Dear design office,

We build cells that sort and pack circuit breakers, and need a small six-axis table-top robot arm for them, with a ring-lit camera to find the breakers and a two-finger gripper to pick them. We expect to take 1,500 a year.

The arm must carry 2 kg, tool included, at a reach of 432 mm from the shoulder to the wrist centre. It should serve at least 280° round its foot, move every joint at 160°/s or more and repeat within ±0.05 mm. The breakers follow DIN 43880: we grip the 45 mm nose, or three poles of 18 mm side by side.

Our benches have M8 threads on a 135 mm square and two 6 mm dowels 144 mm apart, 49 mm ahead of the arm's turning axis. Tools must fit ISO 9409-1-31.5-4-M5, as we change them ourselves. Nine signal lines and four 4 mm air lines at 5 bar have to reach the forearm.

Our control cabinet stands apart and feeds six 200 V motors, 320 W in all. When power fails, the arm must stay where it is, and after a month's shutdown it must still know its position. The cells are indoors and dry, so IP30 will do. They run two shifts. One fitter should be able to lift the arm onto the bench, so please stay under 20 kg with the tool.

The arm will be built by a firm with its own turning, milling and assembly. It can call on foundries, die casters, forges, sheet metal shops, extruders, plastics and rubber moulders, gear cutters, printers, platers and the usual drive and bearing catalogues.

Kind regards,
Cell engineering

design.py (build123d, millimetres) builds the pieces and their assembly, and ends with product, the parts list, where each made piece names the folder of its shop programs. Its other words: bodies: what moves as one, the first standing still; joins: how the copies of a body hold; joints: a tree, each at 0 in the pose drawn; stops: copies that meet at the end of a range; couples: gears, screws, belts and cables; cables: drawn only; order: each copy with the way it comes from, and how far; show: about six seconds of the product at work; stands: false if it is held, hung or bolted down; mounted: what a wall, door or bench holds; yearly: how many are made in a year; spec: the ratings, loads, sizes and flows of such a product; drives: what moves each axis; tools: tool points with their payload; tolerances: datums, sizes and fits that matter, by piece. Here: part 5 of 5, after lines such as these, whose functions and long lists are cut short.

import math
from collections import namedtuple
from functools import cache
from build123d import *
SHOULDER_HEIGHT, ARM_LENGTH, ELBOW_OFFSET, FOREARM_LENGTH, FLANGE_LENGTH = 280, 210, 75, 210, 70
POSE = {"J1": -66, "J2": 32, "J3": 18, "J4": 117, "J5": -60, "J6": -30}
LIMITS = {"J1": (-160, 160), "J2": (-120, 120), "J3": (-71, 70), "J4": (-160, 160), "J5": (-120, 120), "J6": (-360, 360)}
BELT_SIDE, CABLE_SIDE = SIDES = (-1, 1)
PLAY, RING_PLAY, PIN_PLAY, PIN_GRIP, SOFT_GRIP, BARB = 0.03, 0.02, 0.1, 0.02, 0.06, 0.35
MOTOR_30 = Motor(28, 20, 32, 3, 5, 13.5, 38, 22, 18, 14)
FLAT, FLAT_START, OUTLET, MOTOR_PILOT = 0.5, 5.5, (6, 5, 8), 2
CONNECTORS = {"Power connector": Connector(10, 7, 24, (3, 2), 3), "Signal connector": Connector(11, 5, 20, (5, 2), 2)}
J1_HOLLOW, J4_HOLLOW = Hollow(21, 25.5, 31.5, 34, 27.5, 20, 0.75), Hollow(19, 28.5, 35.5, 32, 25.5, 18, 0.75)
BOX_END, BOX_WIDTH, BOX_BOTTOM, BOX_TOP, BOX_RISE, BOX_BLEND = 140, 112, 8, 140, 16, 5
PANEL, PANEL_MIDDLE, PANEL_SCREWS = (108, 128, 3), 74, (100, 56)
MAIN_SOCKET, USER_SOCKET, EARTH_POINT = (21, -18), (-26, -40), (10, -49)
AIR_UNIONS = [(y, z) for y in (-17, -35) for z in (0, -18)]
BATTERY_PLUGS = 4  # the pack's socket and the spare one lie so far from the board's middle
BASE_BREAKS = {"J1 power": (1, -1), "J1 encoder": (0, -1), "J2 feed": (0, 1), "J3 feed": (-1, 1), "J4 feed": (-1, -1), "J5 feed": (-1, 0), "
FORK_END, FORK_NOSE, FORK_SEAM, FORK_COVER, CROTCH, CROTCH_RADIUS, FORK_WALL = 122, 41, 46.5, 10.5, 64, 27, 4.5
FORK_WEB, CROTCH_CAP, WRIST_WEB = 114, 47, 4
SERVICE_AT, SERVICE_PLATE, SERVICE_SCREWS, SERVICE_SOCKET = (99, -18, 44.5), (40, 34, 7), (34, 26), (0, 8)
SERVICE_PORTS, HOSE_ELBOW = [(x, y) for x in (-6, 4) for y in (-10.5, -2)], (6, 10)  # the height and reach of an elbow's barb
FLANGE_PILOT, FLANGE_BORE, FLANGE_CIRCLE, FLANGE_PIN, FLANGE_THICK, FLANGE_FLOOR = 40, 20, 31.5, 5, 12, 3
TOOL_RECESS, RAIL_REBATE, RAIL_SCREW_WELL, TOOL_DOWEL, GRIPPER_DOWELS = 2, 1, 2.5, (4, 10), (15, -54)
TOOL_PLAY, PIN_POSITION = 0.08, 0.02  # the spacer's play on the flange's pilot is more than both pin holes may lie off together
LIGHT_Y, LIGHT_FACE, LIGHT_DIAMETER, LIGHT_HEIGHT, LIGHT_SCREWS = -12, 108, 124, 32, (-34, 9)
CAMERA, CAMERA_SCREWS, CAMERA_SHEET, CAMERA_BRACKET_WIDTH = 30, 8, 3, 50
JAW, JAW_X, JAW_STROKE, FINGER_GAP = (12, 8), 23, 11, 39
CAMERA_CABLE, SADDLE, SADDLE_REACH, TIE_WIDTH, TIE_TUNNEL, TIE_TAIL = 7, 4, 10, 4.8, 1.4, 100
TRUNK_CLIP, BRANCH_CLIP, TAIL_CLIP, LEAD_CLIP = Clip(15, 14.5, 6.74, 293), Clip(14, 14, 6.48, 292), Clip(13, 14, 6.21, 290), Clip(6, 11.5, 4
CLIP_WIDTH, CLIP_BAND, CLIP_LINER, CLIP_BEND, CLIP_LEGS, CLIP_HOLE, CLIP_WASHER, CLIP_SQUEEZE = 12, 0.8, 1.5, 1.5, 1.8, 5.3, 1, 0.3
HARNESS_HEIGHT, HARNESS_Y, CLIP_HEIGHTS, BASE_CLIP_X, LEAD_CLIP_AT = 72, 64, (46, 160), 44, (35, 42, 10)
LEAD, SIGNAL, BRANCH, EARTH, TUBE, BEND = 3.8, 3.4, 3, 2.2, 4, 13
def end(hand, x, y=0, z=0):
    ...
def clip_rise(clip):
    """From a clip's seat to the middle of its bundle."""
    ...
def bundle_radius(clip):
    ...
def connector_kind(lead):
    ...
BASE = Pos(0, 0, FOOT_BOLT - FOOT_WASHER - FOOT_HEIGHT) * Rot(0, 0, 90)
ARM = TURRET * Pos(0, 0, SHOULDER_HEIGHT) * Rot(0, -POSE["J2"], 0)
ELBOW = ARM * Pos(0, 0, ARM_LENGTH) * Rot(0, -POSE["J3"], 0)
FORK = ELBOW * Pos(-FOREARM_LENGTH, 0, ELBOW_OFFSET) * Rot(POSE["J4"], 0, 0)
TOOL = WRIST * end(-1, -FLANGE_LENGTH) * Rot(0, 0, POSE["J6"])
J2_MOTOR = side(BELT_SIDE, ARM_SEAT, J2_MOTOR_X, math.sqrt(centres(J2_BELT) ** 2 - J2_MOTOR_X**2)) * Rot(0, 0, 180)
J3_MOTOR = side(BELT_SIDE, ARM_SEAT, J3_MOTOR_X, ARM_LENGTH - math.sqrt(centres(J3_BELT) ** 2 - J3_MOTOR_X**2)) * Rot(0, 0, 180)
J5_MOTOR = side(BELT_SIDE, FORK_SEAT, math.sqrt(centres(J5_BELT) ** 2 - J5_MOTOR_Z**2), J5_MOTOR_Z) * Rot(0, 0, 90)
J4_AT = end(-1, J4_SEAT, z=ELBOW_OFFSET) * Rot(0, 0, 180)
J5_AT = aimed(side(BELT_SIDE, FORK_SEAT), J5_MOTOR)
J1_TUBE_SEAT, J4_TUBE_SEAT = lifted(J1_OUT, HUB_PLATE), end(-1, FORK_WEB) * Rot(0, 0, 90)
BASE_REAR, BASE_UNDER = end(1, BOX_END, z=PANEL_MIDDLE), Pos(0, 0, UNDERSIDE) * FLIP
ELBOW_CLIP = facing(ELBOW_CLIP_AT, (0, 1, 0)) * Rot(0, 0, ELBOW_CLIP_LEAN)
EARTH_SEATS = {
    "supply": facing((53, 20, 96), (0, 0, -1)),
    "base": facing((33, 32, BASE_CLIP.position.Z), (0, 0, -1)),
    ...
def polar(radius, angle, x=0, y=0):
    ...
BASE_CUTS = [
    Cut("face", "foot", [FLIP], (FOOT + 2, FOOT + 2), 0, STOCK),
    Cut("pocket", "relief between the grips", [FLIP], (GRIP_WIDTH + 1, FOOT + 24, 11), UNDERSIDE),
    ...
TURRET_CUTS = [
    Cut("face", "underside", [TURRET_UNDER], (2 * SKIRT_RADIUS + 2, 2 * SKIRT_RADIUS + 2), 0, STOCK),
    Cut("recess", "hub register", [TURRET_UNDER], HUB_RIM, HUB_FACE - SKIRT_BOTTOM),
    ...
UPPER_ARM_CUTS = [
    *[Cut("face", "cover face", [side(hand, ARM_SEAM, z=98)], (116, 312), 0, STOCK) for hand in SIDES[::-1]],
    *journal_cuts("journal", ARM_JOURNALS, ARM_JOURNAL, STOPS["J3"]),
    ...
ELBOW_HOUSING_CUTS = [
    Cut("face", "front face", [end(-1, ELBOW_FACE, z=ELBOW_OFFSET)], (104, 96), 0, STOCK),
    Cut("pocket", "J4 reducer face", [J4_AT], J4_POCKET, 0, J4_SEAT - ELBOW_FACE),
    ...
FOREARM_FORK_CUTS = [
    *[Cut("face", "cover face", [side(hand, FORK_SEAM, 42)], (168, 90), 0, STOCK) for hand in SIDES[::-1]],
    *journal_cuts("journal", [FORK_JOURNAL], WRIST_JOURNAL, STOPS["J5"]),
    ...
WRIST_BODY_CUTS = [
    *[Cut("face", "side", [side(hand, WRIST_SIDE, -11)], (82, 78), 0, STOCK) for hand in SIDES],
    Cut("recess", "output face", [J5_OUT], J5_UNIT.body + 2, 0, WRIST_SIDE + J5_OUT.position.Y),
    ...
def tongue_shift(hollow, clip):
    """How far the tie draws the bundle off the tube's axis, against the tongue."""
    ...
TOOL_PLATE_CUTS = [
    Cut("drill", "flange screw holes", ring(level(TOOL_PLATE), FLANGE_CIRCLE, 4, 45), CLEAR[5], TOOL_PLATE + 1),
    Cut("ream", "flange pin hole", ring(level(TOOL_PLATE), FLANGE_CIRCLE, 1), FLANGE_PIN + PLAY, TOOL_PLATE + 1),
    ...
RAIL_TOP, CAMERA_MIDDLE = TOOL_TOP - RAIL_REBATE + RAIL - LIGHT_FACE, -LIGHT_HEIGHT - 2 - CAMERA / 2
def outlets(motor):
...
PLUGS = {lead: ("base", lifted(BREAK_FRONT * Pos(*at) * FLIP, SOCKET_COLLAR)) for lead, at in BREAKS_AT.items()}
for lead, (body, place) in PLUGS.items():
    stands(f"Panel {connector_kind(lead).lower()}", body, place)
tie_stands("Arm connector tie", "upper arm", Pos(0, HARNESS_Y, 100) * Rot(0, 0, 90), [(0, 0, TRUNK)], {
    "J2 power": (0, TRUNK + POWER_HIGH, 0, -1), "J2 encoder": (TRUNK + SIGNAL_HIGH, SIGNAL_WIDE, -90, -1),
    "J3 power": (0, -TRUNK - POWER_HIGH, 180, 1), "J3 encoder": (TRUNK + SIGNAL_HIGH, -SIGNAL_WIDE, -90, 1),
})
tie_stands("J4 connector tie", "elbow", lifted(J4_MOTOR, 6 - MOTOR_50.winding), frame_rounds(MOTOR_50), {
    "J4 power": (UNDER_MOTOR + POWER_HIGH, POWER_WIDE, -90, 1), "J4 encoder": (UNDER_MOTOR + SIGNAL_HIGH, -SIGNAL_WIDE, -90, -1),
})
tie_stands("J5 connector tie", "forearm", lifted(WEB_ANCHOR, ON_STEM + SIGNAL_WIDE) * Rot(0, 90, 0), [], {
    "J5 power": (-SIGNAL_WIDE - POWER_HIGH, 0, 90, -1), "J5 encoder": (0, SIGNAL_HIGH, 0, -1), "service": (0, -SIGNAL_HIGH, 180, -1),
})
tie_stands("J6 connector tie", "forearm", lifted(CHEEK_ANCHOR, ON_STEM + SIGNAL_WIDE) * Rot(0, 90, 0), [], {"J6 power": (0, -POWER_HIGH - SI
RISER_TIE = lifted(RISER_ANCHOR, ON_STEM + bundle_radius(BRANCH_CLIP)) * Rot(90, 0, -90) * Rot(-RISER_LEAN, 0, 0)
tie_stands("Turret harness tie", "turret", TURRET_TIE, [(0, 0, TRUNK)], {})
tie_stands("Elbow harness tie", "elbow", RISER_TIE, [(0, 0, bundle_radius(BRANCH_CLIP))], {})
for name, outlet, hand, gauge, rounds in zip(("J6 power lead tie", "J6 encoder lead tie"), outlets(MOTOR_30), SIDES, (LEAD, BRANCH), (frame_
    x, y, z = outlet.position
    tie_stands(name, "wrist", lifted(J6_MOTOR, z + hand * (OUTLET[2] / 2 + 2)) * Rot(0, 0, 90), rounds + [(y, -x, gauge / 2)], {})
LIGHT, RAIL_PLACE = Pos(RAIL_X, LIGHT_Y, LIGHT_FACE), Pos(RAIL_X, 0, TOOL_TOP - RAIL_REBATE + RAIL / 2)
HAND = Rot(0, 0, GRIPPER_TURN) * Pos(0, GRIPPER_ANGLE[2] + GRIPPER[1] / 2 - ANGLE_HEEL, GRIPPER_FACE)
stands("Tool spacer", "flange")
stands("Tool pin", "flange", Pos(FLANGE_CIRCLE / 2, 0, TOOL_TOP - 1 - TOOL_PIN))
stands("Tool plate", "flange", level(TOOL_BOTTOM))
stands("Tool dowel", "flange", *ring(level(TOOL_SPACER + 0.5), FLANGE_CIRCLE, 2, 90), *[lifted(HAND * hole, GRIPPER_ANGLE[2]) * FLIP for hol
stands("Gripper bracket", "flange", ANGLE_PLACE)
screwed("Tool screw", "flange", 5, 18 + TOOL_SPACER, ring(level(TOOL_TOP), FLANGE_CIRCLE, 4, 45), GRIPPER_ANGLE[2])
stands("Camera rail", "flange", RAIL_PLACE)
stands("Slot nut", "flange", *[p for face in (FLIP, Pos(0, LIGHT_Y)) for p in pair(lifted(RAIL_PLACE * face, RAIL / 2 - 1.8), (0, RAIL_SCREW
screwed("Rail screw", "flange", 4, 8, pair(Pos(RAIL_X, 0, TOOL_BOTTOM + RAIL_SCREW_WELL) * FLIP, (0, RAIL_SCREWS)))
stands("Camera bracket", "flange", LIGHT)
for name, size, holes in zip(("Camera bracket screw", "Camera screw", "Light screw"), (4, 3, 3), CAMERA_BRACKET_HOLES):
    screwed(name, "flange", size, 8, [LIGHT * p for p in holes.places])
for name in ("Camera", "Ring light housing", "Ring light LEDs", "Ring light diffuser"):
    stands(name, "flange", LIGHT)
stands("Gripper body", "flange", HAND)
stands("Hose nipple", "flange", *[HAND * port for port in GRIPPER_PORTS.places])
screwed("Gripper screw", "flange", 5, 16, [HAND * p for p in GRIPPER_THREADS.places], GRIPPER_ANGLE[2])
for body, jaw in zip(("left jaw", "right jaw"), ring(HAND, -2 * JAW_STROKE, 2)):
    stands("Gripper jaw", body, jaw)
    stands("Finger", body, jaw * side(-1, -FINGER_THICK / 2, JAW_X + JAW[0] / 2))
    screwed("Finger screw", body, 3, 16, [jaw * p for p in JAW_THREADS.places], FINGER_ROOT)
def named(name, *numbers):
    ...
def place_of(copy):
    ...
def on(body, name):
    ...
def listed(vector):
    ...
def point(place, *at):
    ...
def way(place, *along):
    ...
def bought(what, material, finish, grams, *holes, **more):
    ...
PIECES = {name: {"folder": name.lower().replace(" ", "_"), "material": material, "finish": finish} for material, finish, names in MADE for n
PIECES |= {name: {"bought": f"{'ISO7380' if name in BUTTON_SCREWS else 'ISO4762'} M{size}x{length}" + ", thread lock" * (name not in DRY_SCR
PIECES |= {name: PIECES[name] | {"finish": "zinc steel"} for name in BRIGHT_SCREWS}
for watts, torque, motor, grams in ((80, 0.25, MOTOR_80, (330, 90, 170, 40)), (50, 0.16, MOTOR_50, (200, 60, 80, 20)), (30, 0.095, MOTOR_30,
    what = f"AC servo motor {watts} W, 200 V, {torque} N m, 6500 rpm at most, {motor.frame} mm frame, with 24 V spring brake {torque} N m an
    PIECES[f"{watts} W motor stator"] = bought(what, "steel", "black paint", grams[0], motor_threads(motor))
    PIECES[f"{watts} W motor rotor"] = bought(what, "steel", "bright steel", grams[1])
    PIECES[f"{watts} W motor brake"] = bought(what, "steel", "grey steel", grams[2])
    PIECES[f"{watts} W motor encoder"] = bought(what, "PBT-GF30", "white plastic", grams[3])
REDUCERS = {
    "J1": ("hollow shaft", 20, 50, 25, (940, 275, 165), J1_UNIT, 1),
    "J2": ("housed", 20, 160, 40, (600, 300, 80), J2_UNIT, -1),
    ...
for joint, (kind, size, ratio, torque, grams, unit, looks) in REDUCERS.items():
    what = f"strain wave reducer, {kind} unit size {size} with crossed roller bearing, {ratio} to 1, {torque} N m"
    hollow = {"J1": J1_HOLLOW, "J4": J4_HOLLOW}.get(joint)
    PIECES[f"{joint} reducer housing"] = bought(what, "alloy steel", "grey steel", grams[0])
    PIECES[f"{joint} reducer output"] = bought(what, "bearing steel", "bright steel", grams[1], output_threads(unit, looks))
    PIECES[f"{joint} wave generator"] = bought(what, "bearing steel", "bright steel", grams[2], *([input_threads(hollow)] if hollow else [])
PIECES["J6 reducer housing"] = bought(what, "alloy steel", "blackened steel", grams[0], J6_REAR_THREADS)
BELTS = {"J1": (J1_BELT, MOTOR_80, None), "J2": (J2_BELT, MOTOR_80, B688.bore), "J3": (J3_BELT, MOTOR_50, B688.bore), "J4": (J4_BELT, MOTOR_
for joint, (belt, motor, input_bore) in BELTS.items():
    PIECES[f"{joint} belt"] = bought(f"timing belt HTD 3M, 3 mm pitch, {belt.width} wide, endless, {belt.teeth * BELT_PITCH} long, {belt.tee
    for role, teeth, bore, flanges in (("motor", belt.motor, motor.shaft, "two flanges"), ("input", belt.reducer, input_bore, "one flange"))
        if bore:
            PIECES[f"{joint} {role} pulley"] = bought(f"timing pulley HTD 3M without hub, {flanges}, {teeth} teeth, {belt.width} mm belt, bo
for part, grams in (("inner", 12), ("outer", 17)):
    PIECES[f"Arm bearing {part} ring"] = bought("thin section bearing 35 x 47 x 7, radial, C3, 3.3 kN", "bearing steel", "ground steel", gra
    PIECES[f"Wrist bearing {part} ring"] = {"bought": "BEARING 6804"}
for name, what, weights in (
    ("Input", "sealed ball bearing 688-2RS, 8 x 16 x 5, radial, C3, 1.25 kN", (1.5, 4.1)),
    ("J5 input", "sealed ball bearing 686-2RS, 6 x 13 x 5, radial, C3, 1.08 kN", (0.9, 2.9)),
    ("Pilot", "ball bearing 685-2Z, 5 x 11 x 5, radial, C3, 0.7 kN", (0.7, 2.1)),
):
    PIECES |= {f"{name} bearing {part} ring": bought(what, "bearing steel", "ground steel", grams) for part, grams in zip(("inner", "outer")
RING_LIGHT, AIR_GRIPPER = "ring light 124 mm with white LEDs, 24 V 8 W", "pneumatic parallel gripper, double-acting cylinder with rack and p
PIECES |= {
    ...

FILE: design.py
    "Tie saddle": bought("cable tie saddle for two M4 screws", "aluminium", "aluminium", 6),
    "Cable tie": bought("cable tie 4.8 x 140", "PA6", "black plastic", 0.8),
    "Slot nut": bought("sliding nut for 6 mm slot, M4", "steel", "zinc steel", 2.5, SLOT_NUT_THREAD),
    "Camera": bought("industrial camera 30 mm cube with 8 mm lens, 24 V 2 W", "aluminium", "black paint", 95, CAMERA_THREADS),
    "Ring light housing": bought(RING_LIGHT, "aluminium", "#2b3440 paint", 190, LIGHT_THREADS),
    "Ring light LEDs": bought(RING_LIGHT, "FR4", "white plastic", 25),
    "Ring light diffuser": bought(RING_LIGHT, "acrylic", "#ffffff plastic", 35),
    "Gripper body": bought(AIR_GRIPPER, "aluminium", "aluminium", 330, GRIPPER_THREADS, GRIPPER_PORTS),

    "Gripper jaw": bought(AIR_GRIPPER, "steel", "grey steel", 40, JAW_THREADS),
}
for name, clip in CLIPS.items():
    what = f"P-clip {clip.bore} mm, band {CLIP_WIDTH} wide, rubber-lined steel, M5"
    PIECES[name] = bought(what, "steel", "zinc steel", round(2.3 + 0.29 * clip.bore, 1))
    PIECES[f"{name} liner"] = bought(what, "rubber EPDM", "black rubber", round(0.2 + 0.09 * clip.bore, 1))

BODIES = {}
for name, spots in PLACES.items():
    for copy, (body, _) in zip(named(name), spots):
        BODIES.setdefault(body, []).append(copy)

# Each axis: its direction in the link that it moves, its motor, and rated torque, peak torque and speed at the joint.
# No torque is over what the reducer bears, or over what the motor gives through 75% efficiency, three times so at peak.
# The sealed hollow units of J1 and J4 lose 35% at their own rating, all counted as drag: 0.27 of the 0.73 N m that J1's belt brings, and 0.17 of J4's 0.31.
# That leaves J1 23 N m and J4 6.9 N m. Stretched level with 2 kg of tool and work, J2 is asked 33 N m and J3 14 N m. The motors turn 6,490 rpm at most.
AXES = {
    "J1": ((0, 0, 1), "80 W motor", 1, 19, 54, 250),
    "J2": ((0, -1, 0), "80 W motor", 2, 38.5, 75, 187),
    "J3": ((0, -1, 0), "50 W motor", 1, 17, 36, 250),
    "J4": ((1, 0, 0), "50 W motor", 2, 5.4, 18, 300),
    "J5": ((0, -1, 0), "30 W motor", 1, 5, 11, 300),
    "J6": ((0, 0, 1), "30 W motor", 2, 5, 11, 300),
}
JOINTS, COUPLES, DRIVES = [], [], []
for (joint, (along, kind, number, rated, peak, speed)), parent, child in zip(AXES.items(), LINKS, list(LINKS)[1:]):
    axis, rotor = way(LINKS[child], *along), f"{kind} rotor-{number}"
    JOINTS.append({"name": joint, "type": "hinge", "on": parent, "moves": child, "at": listed(point(place_of(f"{joint} reducer output-1"))), "axis": axis, "range": [limit - POSE[joint] for limit in LIMITS[joint]]})
    DRIVES.append({"joint": joint, "by": [f"{kind} stator-{number}", rotor], "rated": rated, "peak": peak, "speed": speed, "brake": True})
    fast = f"{joint} input" if joint in BELTS else f"{joint} rotor"
    for body, copy in {fast: f"{joint} wave generator-1", f"{joint} rotor": rotor}.items():
        JOINTS.append({"name": body, "type": "hinge", "on": CARRIERS[joint], "moves": body, "at": listed(point(place_of(copy))), "axis": axis})
    COUPLES.append({"follows": fast, "drive": joint, "ratio": REDUCERS[joint][2] * (1 if CARRIERS[joint] == child else -1), "between": [f"{joint} wave generator-1", f"{joint} reducer {'housing' if CARRIERS[joint] == child else 'output'}-1"], "unit": True})
    if joint in BELTS:
        COUPLES.append({"follows": f"{joint} rotor", "drive": fast, "between": [f"{joint} motor pulley-1", f"{joint} {'input' if BELTS[joint][2] else 'hollow'} pulley-1"], "belt": f"{joint} belt-1"})
for jaw, copy in zip(("left jaw", "right jaw"), named("Gripper jaw")):
    JOINTS.append({"name": jaw, "type": "slide", "on": "flange", "moves": jaw, "at": listed(point(place_of(copy))), "axis": way(place_of(copy), 1, 0, 0), "range": [0, JAW_STROKE]})
COUPLES.append({"follows": "right jaw", "drive": "left jaw", "ratio": 1, "between": ["Gripper jaw-2", "Gripper jaw-1"], "unit": True})
DRIVES.append({"joint": "left jaw", "by": ["Gripper body-1", "Gripper jaw-1"], "rated": 130, "peak": 130, "speed": 100})

JOINS = [
    *[[buffer, f"{link}-1", "glue"] for body, link in (("base", "Base"), ("turret", "Turret"), ("elbow", "Elbow housing"), ("forearm", "Forearm fork"), ("wrist", "Wrist body")) for buffer in on(body, "Stop buffer") + on(body, "Wrist stop buffer")],
    *[[stop, f"{link}-1", "press"] for stop, link in zip(named("Stop pin"), ("Turret", "Upper arm", "Upper arm"))],
    *[[dowel, f"{seat}-1", "press"] for dowel, seat in zip(named("Tool dowel"), ["Tool plate"] * 2 + ["Gripper bracket"] * 2)],
    *[[standoff, "Rear panel-1", "press"] for standoff in named("Board standoff")],
    *[[f"{part}-{k}", f"{seat}-{k}", "press"] for k in (1, 2) for part, seat in (("Arm bearing inner ring", "Arm journal"), ("Input bearing inner ring", "Input shaft"), ("Pilot bearing inner ring", "Input shaft"))],
    # Round seats are glued with retaining compound. The outer rings of the pilot and support bearings slide in their seats.
    *[[f"Input bearing outer ring-{k}", f"J{k + 1} input cover-1", "glue"] for k in (1, 2)],
    *[[f"J{k + 1} wave generator-1", f"Input shaft-{k}", "glue"] for k in (1, 2)],
    ["J5 input bearing outer ring-1", "J5 input cover-1", "glue"],
    ["J5 wave generator-1", "J5 input shaft-1", "glue"],
    *[[inner, "J5 input shaft-1", "press"] for inner in ("J5 input bearing inner ring-1", "Pilot bearing inner ring-3")],
    ["Wrist bearing inner ring-1", "Wrist journal-1", "press"],
    ["J6 wave generator-1", "30 W motor rotor-2", "glue"],
    ["J6 shaft seal-1", "J6 seal carrier-1", "press"],
    ["J5 stop pin-1", "Forearm fork-1", "press"],
    ["J4 stop pin-1", "Elbow housing-1", "press"],
    ["Tool pin-1", "Tool spacer-1", "press"],
    ["Crotch cap-1", "Forearm fork-1", "press"],
    ["Service socket-1", "Service plate-1", "snap"],
    *[[bush, journal, "snap"] for kind in ("Arm", "Wrist") for bush, journal in zip(named(f"{kind} cable bush"), named(f"{kind} journal"))],
    ["Cable tie-1", "Tie saddle-1", "tie"],
    *[[copy, "Connector plate-1", "snap"] for copy in named("Panel power connector") + named("Panel signal connector")],
    *[[f"{tie}-1", copy, "tie"] for tie, held in IN_TIE.items() for copy in held],
    *[[f"{tie}-1", motor, "tie"] for tie, motor in (("J4 connector tie", "50 W motor stator-2"), ("J6 power lead tie", "30 W motor stator-2"), ("J6 encoder lead tie", "30 W motor brake-2"))],
    ["Turret harness tie-1", "Turret-1", "press"],
    ["Elbow harness tie-1", "Elbow housing-1", "press"],
    *[[f"{joint} connector tie-1", "Forearm fork-1", "press"] for joint in ("J5", "J6")],
    *[[f"{joint} {part}-1", f"{joint} cable tube-1", how] for joint in ("J1", "J4") for part, how in (("tube bush", "press"), ("harness tie", "tie"))],
]


def put(what, along=(0, 0, 1), travel=40):
    """Steps that bring copies in from a way of their own; copies that come from the same side share a step."""
    sides = {}
    for copy in named(what) if isinstance(what, str) else what:
        sides.setdefault(tuple(round(v, 4) + 0 for v in way(place_of(copy), *along)), []).append(copy)
    return [{"put": group, "from": way(place_of(group[0]), *along), "travel": travel} for group in sides.values()]


def bench(name, steps, place, along=(0, 0, 1), travel=120):
    """A group that is built aside and then brought in."""
    return [{"group": name, "steps": steps}, {"put": [f"@{name}"], "from": way(place, *along), "travel": travel}]


BELOW = (0, 0, -1)


def reducer(joint, parts=("reducer housing", "reducer output", "wave generator")):
    return [f"{joint} {part}-1" for part in parts]


def bearing(name, number):
    return [f"{name} bearing {part} ring-{number}" for part in ("outer", "inner")]


def motor_steps(joint, plate):
    _, kind, number, *_ = AXES[joint]
    steps = put([f"{kind} {part}-{number}" for part in ("stator", "rotor", "brake", "encoder")])
    wheel = put(f"{joint} motor pulley", travel=70) + put(on(f"{joint} rotor", "Pulley set screw")) if joint in BELTS else []
    return steps + put([plate], (-1, 0, 0) if joint == "J4" else (0, 0, 1), 70) + put(f"{joint} motor screw", travel=70) + wheel


def belt_steps(joint):
    # With the motor slid in, the belt is laid round its pulley and pushed on over the other's open end; then the motor is drawn back and screwed fast.
    return [{"put": [f"{joint} belt-1"], "in_place": "wound"}] + put(f"{joint} plate screw")


def support_steps(joint, kind, number, stop):
    journal = f"{kind} journal-{number}"
    fitted = bench(f"{joint} journal", put([journal]) + put(bearing(kind, number), BELOW) + put([f"{kind} cable bush-{number}"]), place_of(journal))
    return put([f"{kind} wave washer-{number}"], travel=60) + fitted + put([stop]) + put(f"{joint} journal screw")


def earth_steps(name, screw="Earth screw"):
    """The terminals, washer and screw of one earth point, from its face outward."""
    body, seat = EARTH_RINGS[name][0]
    here = point(frame(body) * seat)
    return [step for part in ("Earth terminal", "Earth washer", screw) for copy in named(part) if (point(place_of(copy)) - here).length < PANEL[2] for step in put([copy])]


def clip_steps(name):
    return [step for parts in zip(named(name), named(f"{name} liner")) for step in put(parts, travel=70)]


def tied(*names):
    return [{"put": [f"{name}-1"], "in_place": "tied"} for name in names]


def connector_steps(tie, hand):
    out = Vector(*way(LINKS[PLACES[tie][0][0]], 0, hand, 0))
    deepest_first = sorted(IN_TIE[tie], key=lambda copy: point(place_of(copy)).dot(out))
    return [{"put": [copy], "from": listed(out), "travel": 70} for copy in deepest_first] + tied(tie)


def arm_joint_steps(joint, number, stop):
    place = place_of(f"Input shaft-{number}")
    return [
        *put(reducer(joint)[:2]), *put(f"{joint} output screw", travel=110), *support_steps(joint, "Arm", number, stop),
        *bench(f"{joint} input shaft", put([f"Input shaft-{number}"]) + put(f"{joint} wave generator", BELOW) + put(bearing("Pilot", number), BELOW) + put(bearing("Input", number)), place),
        *put(f"{joint} O-ring"), *put(f"{joint} input cover"), *put(f"{joint} reducer screw"), *put(f"{joint} input pulley"), *put(on(f"{joint} input", "Pulley set screw"), travel=15),
    ]


# The harness has no step. It is drawn down the J1 tube, plugs first, and tied before the turret goes on; its other end is led through each journal
# and the J4 tube as these are fitted, sockets first and air tubes last. The J6 leads are long enough for their plugs to go through the wrist journal
# while the motor is still outside the wrist; they are drawn on as it goes in, and then laid in their loop
# Each loop's sleeve gives its length. The J2 and J3 loops are coiled in through the bearing seats, after the output screws and before the journal;
# the J1 and J4 loops are laid last, before the bottom plate and the elbow's covers.
# The J1 belt is changed over the harness's end, unplugged behind the rear panel; the J4 belt over its other end, unplugged in the forearm.
ORDER = [
    *put("Base"), *put(on("base", "Stop buffer")),
    *bench("J1 reducer", put(reducer("J1")) + put("J1 hollow pulley") + put("J1 pulley screw"), BASE), *put("J1 reducer screw"),
    *put("Turret hub"), *put("J1 output screw"), *put("J1 cable tube", travel=100), *put(on("turret", "Cable tube screw")), *put("J1 tube bush", BELOW, 120),
    *tied("J1 harness tie"), *earth_steps("turret"),
    *bench("turret", put("Turret") + put(["Stop pin-1"]) + put("Turret plug") + put(on("turret", "Stop buffer")), BASE), *put("Turret screw", travel=180),
    *tied("Turret harness tie"), *put("Zero mark plate"), *put("Zero mark screw"), *put("Turret pad screw"),
    *bench("J1 motor", motor_steps("J1", "Large motor plate-1"), BASE, BELOW, 150), *belt_steps("J1"),
    *put("Upper arm", travel=130), *arm_joint_steps("J2", 1, "Stop pin-2"),
    *bench("elbow", put("Elbow housing") + put(on("elbow", "Stop buffer")), ELBOW), *arm_joint_steps("J3", 2, "Stop pin-3"),
    *bench("J2 motor", motor_steps("J2", "Large motor plate-2"), ARM * J2_MOTOR, travel=130), *belt_steps("J2"),
    *bench("J3 motor", motor_steps("J3", "J3 motor plate-1"), ARM * J3_MOTOR, travel=130), *belt_steps("J3"),
    *bench("J4 reducer", put(reducer("J4")) + put("J4 hollow pulley") + put("J4 pulley screw"), ELBOW * J4_AT), *put("J4 stop pin"), *put("J4 reducer screw"),
    *bench("J4 motor", motor_steps("J4", "J4 motor bracket-1"), ELBOW, (0, -1, 0)), *put("J4 plate washer"), *belt_steps("J4"),
    *bench("fork", put("Forearm fork") + put(on("forearm", "Wrist stop buffer")), FORK, (-1, 0, 0)), *put("J4 output screw", travel=170),
    *put("J4 cable tube", travel=250), *put(on("forearm", "Cable tube screw"), travel=170), *tied("J4 harness tie"), *put("Crotch cap", travel=120),
    {"put": ["J4 tube bush-1"], "path": [way(ELBOW, 12, 0, 0), way(ELBOW, 0, 70, 0)]},
    *bench("wrist", put("Wrist body") + put(on("wrist", "Wrist stop buffer")) + put("Wrist cover") + put("Wrist cover screw"), FORK, (-1, 0, 0)),
    *put(reducer("J5")[:2]),
    *bench("J5 input shaft", put("J5 input shaft") + put("J5 wave generator", BELOW) + put(bearing("Pilot", 3), BELOW) + put(bearing("J5 input", 1)), FORK * J5_AT),
    *put("J5 O-ring"), *put("J5 input cover"), *put("J5 reducer screw"), *put("J5 output screw", travel=90), *support_steps("J5", "Wrist", 1, "J5 stop pin-1"),
    *put("J5 input pulley"), *put(on("J5 input", "Pulley set screw"), travel=15),
    *bench("J5 motor", motor_steps("J5", "J5 motor plate-1"), FORK * J5_MOTOR), *belt_steps("J5"),
    *bench("J6 drive", [
        *motor_steps("J6", "J6 motor adapter-1"), *bench("J6 seal", put("J6 seal carrier") + put("J6 shaft seal", BELOW) + put("J6 O-ring"), TOOL, travel=40),
        *put("J6 wave generator"), *put(reducer("J6")[:2]), *put("J6 adapter screw", travel=100), *tied("J6 power lead tie", "J6 encoder lead tie"),
    ], TOOL), *put("J6 reducer screw"),
    *put("Tool flange"), *put("J6 output screw"),
    *[step for name in CLIPS for step in clip_steps(name)], *put("Harness clip washer", (-0.1, 0, 1), 20), *put("Harness clip screw"), *tied("Elbow harness tie"), *[step for name in EARTH_SEATS if name != "turret" for step in earth_steps(name)],
    *connector_steps("Arm connector tie", CABLE_SIDE), *connector_steps("J4 connector tie", BELT_SIDE), *connector_steps("J5 connector tie", CABLE_SIDE), *connector_steps("J6 connector tie", CABLE_SIDE),
    *bench("service plate", put("Service plate") + put(on("forearm", "Hose nipple")) + put("Service socket") + put("Port plug") + put("Hose elbow"), FORK), *put("Service plate screw"),
    *bench("rear panel", [
        *put("Rear panel"), *put("Board standoff", BELOW), *put("Air union"), *put("Air union nut"), *put("Signal socket"), *put("Signal socket nut"), *put("Main socket"), *put("Main socket screw"),
        *earth_steps("panel", "Earth stud"), *[step for copy in ("Earth nut-1", "Earth washer-2", "Earth washer-3", "Earth nut-2") for step in put([copy])],
        *put("Battery board"), *put("Board screw"), *put("Battery pack"), *put("Battery screw"),
        *put("Plate standoff"), *put("Standoff screw"), *put("Connector plate", BELOW), *put("Connector plate screw"), *put("Panel power connector"), *put("Panel signal connector"),
    ], BASE * BASE_REAR), *put("Rear panel screw"),
    *put("Bottom plate"), *put("Bottom plate screw"),
    *put("Elbow motor cover"), *put("Elbow cable cover"), *put("Arm belt cover"), *put("Arm cable cover"), *put("Fork cover"), *put("Cover screw"),
    *[{"put": [copy], "path": [[0, 0, 35], listed(point(place_of(copy)))[:2] + [0]]} for copy in named("Foot washer") + named("Foot bolt")],
    *put("Tie saddle"), *put("Saddle screw"), *bench("tool spacer", put("Tool spacer") + put("Tool pin"), TOOL, travel=40),
    *put("Tool plate"), *put(named("Tool dowel", 1, 2)), *put("Gripper bracket"), *put("Tool screw", travel=130), *put(named("Tool dowel", 3, 4)),
    *bench("gripper", put(["Gripper body-1", *named("Gripper jaw")]) + put(on("flange", "Hose nipple")) + put("Finger", (1, 0, 0)) + put("Finger screw"), TOOL * HAND, (0, 1, 0), 50), *put("Gripper screw"),
    *bench("camera arm", [
        *put("Camera rail"), *put(named("Slot nut", 1), (0, -1, 0), 130), *put(named("Slot nut", 2), (0, 1, 0), 130), *put(named("Slot nut", 3), (0, -1, 0), 130), *put(named("Slot nut", 4), (0, 1, 0), 130),
        *put("Camera bracket"), *put("Camera bracket screw"), *put("Camera", (1, 0, 0)), *put("Camera screw"),
        *put([f"Ring light {part}-1" for part in ("housing", "LEDs", "diffuser")]), *put("Light screw"),
    ], TOOL, (1, 0, 0)), *put("Rail screw"),
    *tied("Cable tie"),
]

# Supply rails, all but the encoder backup from the controller through the main socket:
#   motor power, 200 V three-phase from one amplifier an axis: J1 and J2 0.9 A (2.7 A peak), J3 and J4 0.6 A (1.8 A), J5 and J6 0.4 A (1.2 A)
#   brakes, 24 V 1.2 A in all, from the controller's brake output; encoders, 5 V 0.6 A and one serial bus
#   encoder backup, 3.6 V 0.3 mA from the battery pack through the battery board, fused at 100 mA; a new pack goes on the board's spare socket before the old one comes off
# Each motor has a power lead (three phases, earth and brake: six cores of 0.2 mm2, ETFE 600 V) and a screened encoder lead, each with its own keyed connector.
# One screened bus cable (5 V, serial pair, backup) climbs the arm from one encoder's socket to the next, five contacts in and five out.
# An earth wire of 1.5 mm2 runs from the main socket to a screw of its own in the base. From a second screw there, wires go on to the rear panel
# and to every link as far as the forearm, each with a ring terminal at either end; the J6 lead earths the wrist.
# The controller's two-channel stop circuit cuts motor power and the 24 V of the brakes, which then close by their springs.
# Nine user lines and four air tubes run from the rear panel to the service plate; two outside tubes go on to the gripper.
# Camera and ring light take 24 V 0.5 A from the vision computer, by the cable that is tied to the elbow.
# The leads and air tubes behind the rear panel are drawn without the 150 mm of slack that lets it be laid aside
# The loose, greased strands fill 47% of the J1 tube and 45% of the J4 tube. They are robot cable and polyurethane tube, rated for 360 degrees of twist a metre each way.
# At each of J1 to J4 a free loop between a clip and a tie takes the joint's turn over its whole length: 465, 340, 235 and 470 mm.
# Each loop is clamped untwisted with its joint in mid-range, and has a thin braided sleeve against chafing, which is left off
# The J6 leads take J5's turn over 150 mm or more, between their ties on the motor and the clip in the fork's cheek, in a loop round the journal.
Corner = namedtuple("Corner", "body at bend lay", defaults=(None, 0))
BASE_LOOP_BEND, ARM_LOOP_BEND, TAIL_LOOP_BEND = 28, 20, 22


def free_loop(body, bend, lay, *points):
    """The corners of a loop, rounded to the bend; from the first to the last, the strands go round the bundle by the lay."""
    return [Corner(body, at, bend, lay / (len(points) - 1) * (k > 0)) for k, at in enumerate(points)]


def by_elbow_clip(past):
    return point(ELBOW_CLIP, TAIL_CLIP.reach, -past, clip_rise(TAIL_CLIP))


# One turn in the base under J1, one round J2 in the turret's barrel, one round J3 in the elbow's lug, and two in the elbow's tail behind J4
NECK_X = tongue_shift(J1_HOLLOW, TRUNK_CLIP)
J1_LOOP = free_loop("base", BASE_LOOP_BEND, 62, (29, 0, HARNESS_HEIGHT), (-56, -42, 81), (-26, -61, 15), (70, -29, 16), (44, 33, 43), (0, 0, 96))
J2_LOOP = free_loop("turret", ARM_LOOP_BEND, 74, (NECK_X, 0, 253), (48, 7, 291), (9, 24, 322), (-31, 10, 311), (-38, -6, 260), (-5, 12, 236), (0, 23, SHOULDER_HEIGHT))
J3_LOOP = free_loop("elbow", ARM_LOOP_BEND, 54, (0, 29, 0), (-25, 5, 13), (-14, -11, -39), (28, 9, -18), point(RISER_TIE, 0, 0, 31))
J4_LOOP = free_loop("elbow", TAIL_LOOP_BEND, -3, by_elbow_clip(22), (66, 28, 98), (64, 46, 47), (4, 32, 56), (16, -7, 101), (78, -17, 101), (62, 9, 49), (-12, 0, ELBOW_OFFSET))
NECK, ARM_FOOT = Corner("turret", (NECK_X, 0, J1_TUBE_SEAT.position.Z)), Corner("upper arm", (0, HARNESS_Y, CLIP_HEIGHTS[0] + 11))
SPINE = [
    Corner("base", (BASE_CLIP_X + 8, 0, HARNESS_HEIGHT)), *J1_LOOP, NECK, *J2_LOOP, Corner("upper arm", (0, HARNESS_Y, 0), ARM_LOOP_BEND), ARM_FOOT,
    Corner("upper arm", (0, HARNESS_Y, CLIP_HEIGHTS[1] - 11)), Corner("upper arm", (0, HARNESS_Y, ARM_LENGTH), ARM_LOOP_BEND), *J3_LOOP,
    Corner("elbow", point(RISER_TIE)), Corner("elbow", by_elbow_clip(-20)), *J4_LOOP,
    *[Corner("forearm", (x, 0, -tongue_shift(J4_HOLLOW, TAIL_CLIP))) for x in (FORK_WEB, CROTCH)],
]
NECK_RUN, ARM_RUN, LAST_RUN = SPINE.index(NECK), SPINE.index(ARM_FOOT), len(SPINE) - 2
RISER = LAST_RUN - len(J4_LOOP) - 2
AIR_LINES = [f"air {k}" for k in range(len(AIR_UNIONS))]
GAUGES = {"earth": EARTH, "bus": SIGNAL, "user": SIGNAL} | dict.fromkeys(AXES, LEAD) | dict.fromkeys(AIR_LINES, TUBE)


def packed(clip, air, outside, inside):
    """Each strand's radius and angle in a clip. The air tubes (first angle, step) and the other outer strands press into its rubber."""
    outside = outside | {line: air[0] + k * air[1] for k, line in enumerate(AIR_LINES)}
    return {strand: (bundle_radius(clip) - GAUGES[strand] / 2, angle) for strand, angle in outside.items()} | inside


# The bundle from the base to the J2 and J3 motors, from there to the elbow, and from the elbow's clip on
STRANDS = [packed(TRUNK_CLIP, (160, 40), {"earth": 0, "J2": 40, "bus": 80, "J3": 120, "J4": 320}, {"J5": (2.2, 140), "J6": (2.2, 20), "user": (2.2, 260)})]

STRANDS += [STRANDS[0] | packed(BRANCH_CLIP, (145, 45), {"earth": 10, "bus": 55, "J5": 100, "J4": 325}, {"J6": (1.9, 20), "user": (1.7, 210)})]
STRANDS += [STRANDS[1] | packed(TAIL_CLIP, (162, 48), {"earth": 345, "J6": 25, "bus": 70, "J5": 115}, {"user": (0, 0)})]


def via(body, *points):
    return [(body, point(frame(body), *at)) for at in points]


def lane(strand):
    """The corners of one strand of the harness, which keeps its place in the bundle; those in a loop come with their radius."""
    spine = [point(frame(corner.body), *corner.at) for corner in SPINE]
    runs = [(b - a).normalized() for a, b in zip(spine, spine[1:])]
    axes, turn, out = [Vector(*way(BASE, 0, 1, 0)), Vector(*way(BASE))], 0, []
    for k, ((body, _, bend, lay), middle, before, after) in enumerate(zip(SPINE, spine, runs[:1] + runs, runs + runs[-1:])):
        (radius, angle), turn = STRANDS[(k > ARM_RUN) + (k > RISER)][strand], turn + lay
        (u, v), mitre = polar(radius, angle + turn), (before + after).normalized()
        beside = axes[0] * u + axes[1] * v
        rounding = [bend - beside.dot((after - before * after.dot(before)).normalized())] if bend else []
        out.append((body, middle + beside - before * (beside.dot(mitre) / before.dot(mitre)), *rounding))
        axes = [axis - mitre * (2 * axis.dot(mitre)) for axis in axes]
    return out


def cable(diameter, finish, path, radius=BEND):
    """A cable along straight runs, rounded at each corner."""
    runs = [b[1] - a[1] for a, b in zip(path, path[1:])]
    radii = [corner[2] if corner[2:] else radius for corner in path[1:-1]]
    wants = [0] + [r * math.tan(math.radians(a.get_angle(b)) / 2) + 0.5 for r, a, b in zip(radii, runs, runs[1:])] + [0]
    room = [min(1, (run.length - 0.5) / (a + b or 1)) for run, a, b in zip(runs, wants, wants[1:])]
    through = [(*path[0], runs[0])]
    for k, (body, corner, *_) in enumerate(path[1:-1]):
        back = wants[k + 1] * min(room[k : k + 2])
        through += [(body, corner - runs[k].normalized() * back, runs[k]), (body, corner + runs[k + 1].normalized() * back, runs[k + 1])]
    through.append((*path[-1], runs[-1]))
    return {"d": diameter, "finish": finish, "through": [[body, listed(at), listed(run.normalized())] for body, at, run in through]}


def jog(start, finish):
    """An S-bend in the base between two runs toward its front."""
    ahead, step = Vector(*way(BASE, -1, 0, 0)), finish[1] - start[1]
    aside = min((step - ahead * step.dot(ahead)).length, 2 * BEND)
    run = ahead * (BEND * math.sqrt(aside / (4 * BEND - aside)) + 1)
    return [start, ("base", start[1] + run), ("base", finish[1] - run), finish] if aside > 0.1 else [start, finish]


def on_panel(at, depth, shift=(0, 0)):
    return via("base", (BOX_END - depth, at[0] + shift[0], PANEL_MIDDLE + at[1] + shift[1]))[0]


def leaving(body, place, start, hand=1, reach=BEND):
    return [(body, point(place, 0, 0, hand * z)) for z in (start, start + reach)]


def from_connector(lead, hand, reach=BEND):
    body, place = PLUGS[lead]
    return leaving(body, frame(body) * place, CONNECTORS[connector_kind(lead)].length / 2, hand, reach)


def from_plug(lead, reach=BEND):
    return from_connector(lead, 1, reach)


def from_socket(lead, reach=BEND):
    return from_connector(lead, -1, reach)


def to_plug(lead, reach=BEND):
    return from_plug(lead, reach)[::-1]


def to_socket(lead, reach=BEND):
    return from_socket(lead, reach)[::-1]


def from_motor(lead, hand=-1, reach=BEND):
    joint, role = lead.split()
    _, kind, number, *_ = AXES[joint]
    outlet = outlets(BELTS[joint][1] if joint in BELTS else MOTOR_30)[role == "encoder"]
    return leaving(CARRIERS[joint], place_of(f"{kind} stator-{number}") * outlet, OUTLET[2] / 2, hand, reach)


def from_earth(name, reach=8, which=-1):
    body, place = EARTH_RINGS[name][which]
    return leaving(body, frame(body) * place * end(1, 0, z=BARREL_HEIGHT), 13, 1, reach)


def to_earth(name, reach=8):
    return from_earth(name, reach, 0)[::-1]


def along(strand, corner, *distances):
    """The points of a strand that lie so far past one of its corners."""
    ends = lane(strand)[corner : corner + 2]
    run = ends[1][1] - ends[0][1]
    return [(ends[distance > run.length / 2][0], ends[0][1] + run.normalized() * distance) for distance in distances]


def climbs(start, strand, corner, *distance):
    """A strand from its start in the base to where it leaves the bundle."""
    first, *rest = lane(strand)[: corner + 1]
    return jog(start, first) + rest + along(strand, corner, *distance)


def from_base(strand, corner, *distance):
    return climbs(from_plug(strand if strand in PLUGS else f"{strand} feed")[0], strand, corner, *distance)


def to_service(at, depth, reach=BEND):
    return leaving("forearm", FORK * SERVICE * Pos(*at), depth, -1, reach)[::-1]


def on_tool(place, *points):
    return [("flange", point(TOOL * place, *at)) for at in points]


def from_nipple(number):
    body, place = PLACES["Hose nipple"][number - 1]
    return [(body, point(place, 0, 0, z)) for z in (8, 28)]


def from_elbow(number, reach):
    body, place = PLACES["Hose elbow"][number - 1]
    return leaving(body, place * end(1, 0, z=HOSE_ELBOW[0]), HOSE_ELBOW[1], 1, reach)


def wrist_loop(radius, y, aside, past):
    """Half a turn round the wrist's journal, then through the clip, so far beside its middle and past it."""
    x, seat, z = LEAD_CLIP_AT
    turn = [polar(radius, angle) for angle in (247.5, 202.5, 157.5, 112.5)]
    return via("forearm", *[(u, y, v) for u, v in turn], *[(x + step, seat + clip_rise(LEAD_CLIP), z + LEAD_CLIP.reach + aside) for step in (-CLIP_WIDTH, past)])


def from_union(number, line, distance):
    return climbs(on_panel(AIR_UNIONS[number], UNION_DEPTH), AIR_LINES[line], LAST_RUN, distance)


AIR_BLUE, SOCKET_BACK, UNION_DEPTH, CONTACT_PITCH = "#4aa3dc plastic", 11, 13, 9
POWER_LEADS = [
    from_motor("J1 power", reach=48) + via("base", (-20, 45, 42), (46, 45, 42)) + to_plug("J1 power"),
    from_base("J2", ARM_RUN, 8) + via("upper arm", (-29, 75, 87), (-38, 72, 116)) + to_socket("J2 power", 14),
    from_motor("J2 power", reach=60) + via("upper arm", (-21, 52, 65)) + to_plug("J2 power", 9),
    from_base("J3", ARM_RUN) + via("upper arm", (11, 71, 72)) + to_socket("J3 power", 6),
    from_motor("J3 power", reach=91) + via("upper arm", (2, 51, 140)) + to_plug("J3 power", 6),
    from_base("J4", RISER, 6) + via("elbow", (4, 21, 67), (-13, -10, 53), (56, -22, 47)) + to_socket("J4 power", 18),
    from_motor("J4 power", reach=4) + to_plug("J4 power", 4),
    from_base("J5", LAST_RUN, 14) + via("forearm", (86, 7, 24), (82, 45, 0)) + to_socket("J5 power", 19),
    from_motor("J5 power", reach=10) + via("forearm", (81, -4, 7)) + to_plug("J5 power", 8),
    from_base("J6", LAST_RUN, 19) + via("forearm", (88, 20, 5), (92, 39, 15)) + to_socket("J6 power", 8),
    from_motor("J6 power", reach=13) + via("forearm", (6, 47, 0), (6, 50, -18)) + wrist_loop(28, 52, 1.5, 10) + to_plug("J6 power", 3),
]
SIGNAL_LEADS = [
    from_base("bus", ARM_RUN) + to_socket("J3 encoder", 8),
    from_socket("J3 encoder", 11) + via("upper arm", (29, 76, 81), (26, 74, 121), (-2, 83, 127)) + to_socket("J2 encoder", 9),
    from_socket("J2 encoder", 2) + lane("bus")[ARM_RUN + 1 : RISER + 1] + along("bus", RISER, 18) + via("elbow", (-16, -13, 55)) + to_socket("J4 encoder", 10),
    from_socket("J4 encoder", 9) + via("elbow", (-9, -15, 63), (-10, 5, 60)) + lane("bus")[RISER + 1 : -1] + along("bus", LAST_RUN, 16) + via("forearm", (93, 27, -3), (91, 48, 5)) + to_socket("J5 encoder", 16),
    from_socket("J5 encoder", 10) + via("forearm", (90, 49, 18)) + to_socket("J6 encoder", 5),
    [on_panel(USER_SOCKET, SOCKET_BACK), to_socket("user")[-1]],
    from_base("user", LAST_RUN, 15) + via("forearm", (103, 15, 10), (105, 47, 0)) + to_socket("service", 12),
    from_plug("service", 10) + to_service(SERVICE_SOCKET, 2, 16),
]
ENCODER_LEADS = [
    from_motor("J1 encoder", 1, 16) + via("base", (-15, 40, 42), (50, 40, 42)) + to_plug("J1 encoder"),
    from_motor("J2 encoder", reach=8) + via("upper arm", (-26, 66, 66)) + to_plug("J2 encoder", 16),
    from_motor("J3 encoder", reach=12) + via("upper arm", (-14, 77, 140)) + to_plug("J3 encoder", 20),
    from_motor("J4 encoder", 1, 3.5) + to_plug("J4 encoder", 3.5),
    from_motor("J5 encoder", 1, 12) + via("forearm", (81, 4, 13)) + to_plug("J5 encoder", 12),
    from_motor("J6 encoder", 1, 19) + via("forearm", (-2, 29, -2), (3, 47, -4)) + wrist_loop(24, 48, -1.9, 10) + to_plug("J6 encoder", 2),
    via("base", (BOX_END - 14, 36, 107), (BOX_END - 30, 36, 107), (BOX_END - 30, 31, 67), (BOX_END - SOCKET_BACK, 31, 67)),  # from the battery board
]
for lead, (i, j) in BASE_BREAKS.items():
    tail = jog(on_panel(MAIN_SOCKET, SOCKET_BACK, (CONTACT_PITCH * i, CONTACT_PITCH * j)), to_socket(lead)[-1])
    (POWER_LEADS if connector_kind(lead) == "Power connector" else SIGNAL_LEADS).append(tail)
EARTH_WIRES = [
    [on_panel(MAIN_SOCKET, depth, (6, 13)) for depth in (SOCKET_BACK, SOCKET_BACK + 6)] + via("base", (99, 30, 83)) + to_earth("supply", 12),
    from_earth("base", 12) + via("base", (76, 47, 60), (88, 46, 20), (116, 31, 20), (138, 31, 25)) + to_earth("panel")[1:],
    to_earth("base", 6)[::-1] + via("base", (57, 19, 77)) + along("earth", 0, -4) + lane("earth")[1 : NECK_RUN + 1] + along("earth", NECK_RUN, 14) + via("turret", (-14, 10, 203)) + to_earth("turret", 7),
    from_earth("turret", 12) + via("turret", (-16, 24, 207)) + along("earth", NECK_RUN, 36) + lane("earth")[NECK_RUN + 1 : ARM_RUN + 1] + via("upper arm", (-22, 53, 101)) + to_earth("upper arm", 8),
    from_earth("upper arm", 6) + along("earth", ARM_RUN, 86) + lane("earth")[ARM_RUN + 1 : RISER + 1] + along("earth", RISER, 20) + via("elbow", (-8, 38, 58)) + to_earth("elbow", 13),
    from_earth("elbow", 3) + via("elbow", (1, 49, 66)) + lane("earth")[RISER + 1 : -1] + along("earth", LAST_RUN, 21) + via("forearm", (101, 41, -19)) + to_earth("forearm", 24),
]
AIR_TUBES = [
    from_union(0, 0, 16) + via("forearm", (90, -21, 14)) + to_service(SERVICE_PORTS[0], 8, 10),
    from_union(2, 1, 16) + via("forearm", (94, -18, 8)) + to_service(SERVICE_PORTS[2], 8, 12),
    from_union(3, 2, 17) + via("forearm", (89, -8, 8)) + to_service(SERVICE_PORTS[3], 8, 7),
    from_union(1, 3, 23) + via("forearm", (85, -10, 10)) + to_service(SERVICE_PORTS[1], 8, 8),
]
CABLES = [
    *[cable(LEAD, "black rubber", path) for path in POWER_LEADS],
    *[cable(SIGNAL, "grey rubber", path) for path in SIGNAL_LEADS],
    *[cable(BRANCH, "grey rubber", path) for path in ENCODER_LEADS],
    *[cable(EARTH, "green plastic", path) for path in EARTH_WIRES],
    *[cable(TUBE, AIR_BLUE, path) for path in AIR_TUBES],
    *[cable(1.4, colour, via("base", (BOX_END - 18, -27, z), (BOX_END - 34, -27, z), (BOX_END - 34, -2, z), (BOX_END - 14, -2, z)), 8) for colour, z in (("red plastic", 108 + BATTERY_PLUGS), ("black plastic", 106 + BATTERY_PLUGS))],
    cable(TUBE, AIR_BLUE, from_elbow(2, 12) + via("forearm", (110, 134, 83)) + on_tool(Pos(), (62, 42, -14)) + from_nipple(5)[::-1], 34),
    cable(TUBE, AIR_BLUE, from_elbow(1, 22) + via("forearm", (138, -82, 28), (109, -158, 62), (67, -117, 88), (26, -43, 81)) + from_nipple(6)[::-1], 34),
    cable(CAMERA_CABLE, "black rubber", on_tool(LIGHT, (0, -CAMERA / 2, CAMERA_MIDDLE), (0, -45, CAMERA_MIDDLE), (-3, -49, -114)) + via("elbow", (-170, -130, 6), (-130, -117, -42), (-76, -88, 5), (-80, -86, 90), (TIE_X, -56, TIE_Z), (TIE_X, 50, TIE_Z), (-60, 110, 90))
          + via("upper arm", (-20, 125, 130), (-10, 135, 0)) + via("base", (120, 95, 150), (130, 95, 3.5), (230, 110, 3.5)), 28),
    cable(3, "black rubber", on_tool(LIGHT, (CAMERA / 2, 0, CAMERA_MIDDLE - 6), (40, 0, CAMERA_MIDDLE - 6), (40, 0, -LIGHT_HEIGHT)), 12),
]


def close_bores(cuts):
    """The seats of reducers, journals, bearings, spigots and other makers' dowels are finished to H7."""
    seats = [cut for cut in cuts if cut.kind == "seat" or cut.name in ("output pilot", "cable tube seat", "locating holes")]
    return [{"at": listed(point(place, 0, 0, -cut.depth / 2)), "d": cut.size, "size": "H7"} for cut in seats for place in cut.places]


BORED = {"Base": BASE_CUTS, "Turret": TURRET_CUTS, "Upper arm": UPPER_ARM_CUTS, "Elbow housing": ELBOW_HOUSING_CUTS, "Forearm fork": FOREARM_FORK_CUTS, "Wrist body": WRIST_BODY_CUTS, "Tool plate": TOOL_PLATE_CUTS}
TOLERANCES = {name: {"general": "ISO 2768-mK", "features": close_bores(cuts)} for name, cuts in BORED.items()} | {"together": [["Tool plate", "Gripper bracket"]]}
FLANGE_DATUMS = {"general": "ISO 2768-mK", "datums": [[0, FLANGE_CIRCLE / 2, 0], [0, FLANGE_PILOT / 2, -TOOL_RECESS / 2]]}
TOLERANCES["Tool flange"] = FLANGE_DATUMS | {"features": [
    {"at": [FLANGE_CIRCLE / 2, 0, -3], "d": FLANGE_PIN, "size": "H7", "position": PIN_POSITION},
    *[{"at": [0, diameter / 2, -3], "d": diameter, "size": size} for diameter, size in ((FLANGE_PILOT, "h8"), (FLANGE_BORE, "H7"))],
]}
TOLERANCES["Tool spacer"] = FLANGE_DATUMS | {"features": [{"at": [FLANGE_CIRCLE / 2, 0, 3], "d": FLANGE_PIN - PIN_GRIP, "position": PIN_POSITION}]}


def posed(*angles):
    return {joint: angle - POSE[joint] for joint, angle in zip(POSE, angles)}

product = {
    "name": "Six-axis table-top robot arm with camera and gripper",
    "yearly": 1500,
    "pieces": PIECES,
    "bodies": BODIES,
    "joins": JOINS,
    "joints": JOINTS,
    "couples": COUPLES,
    "drives": DRIVES,
    "stops": [{"joint": jaw, "at": at, "between": [copy, "Gripper body-1"]} for jaw, copy in zip(("left jaw", "right jaw"), named("Gripper jaw")) for at in (0, JAW_STROKE)],
    # Camera, light and gripper count toward the 2 kg
    "tools": [{"on": "Tool flange-1", "at": listed(point(TOOL)), "payload_kg": 2}],
    "cables": CABLES,
    "order": ORDER,
    "tolerances": TOLERANCES,
    "show": [
        {"light": True, "seconds": 0.5},
        {"move": posed(-60, 30, 12, 0, 48, 0) | {"left jaw": JAW_STROKE}, "seconds": 1.2},
        {"move": posed(-60, 45, 15, 0, 30, 0), "seconds": 0.6},
        {"move": {"left jaw": (45 - FINGER_GAP) / 2}, "seconds": 0.3},
        {"move": posed(-30, 0, 0, 0, 90, 30), "seconds": 0.8},
        {"move": posed(55, 50, -38, 0, 78, 60), "seconds": 1},
        {"move": posed(55, 68, -33, 0, 55, 60), "seconds": 0.5},
        {"move": {"left jaw": JAW_STROKE}, "seconds": 0.3},
        {"move": posed(30, 30, -25, 40, 10, 20), "seconds": 0.8},
        {"move": posed(*POSE.values()) | {"left jaw": 0}, "seconds": 1.4},
    ],
    "stands": False,
    "mounted": ["Base-1", *named("Foot bolt")],
    # 15 kg of the arm, and an estimated 1.1 kg of camera, light and gripper
    "spec": {"grams": 16100, "watts": 320, "ip": 30, "mates": [["Tool flange-1", "PCD 31.5"], ["Base-1", "holes 135"]],
             "flows": [{"of": "air", "bar": 5, "in": listed(point(place_of("Hose nipple-2"), 0, 0, 7)), "out": listed(point(place_of("Hose elbow-2"), HOSE_ELBOW[1] - 1, 0, HOSE_ELBOW[0])), "bore": 1.6}]},
}
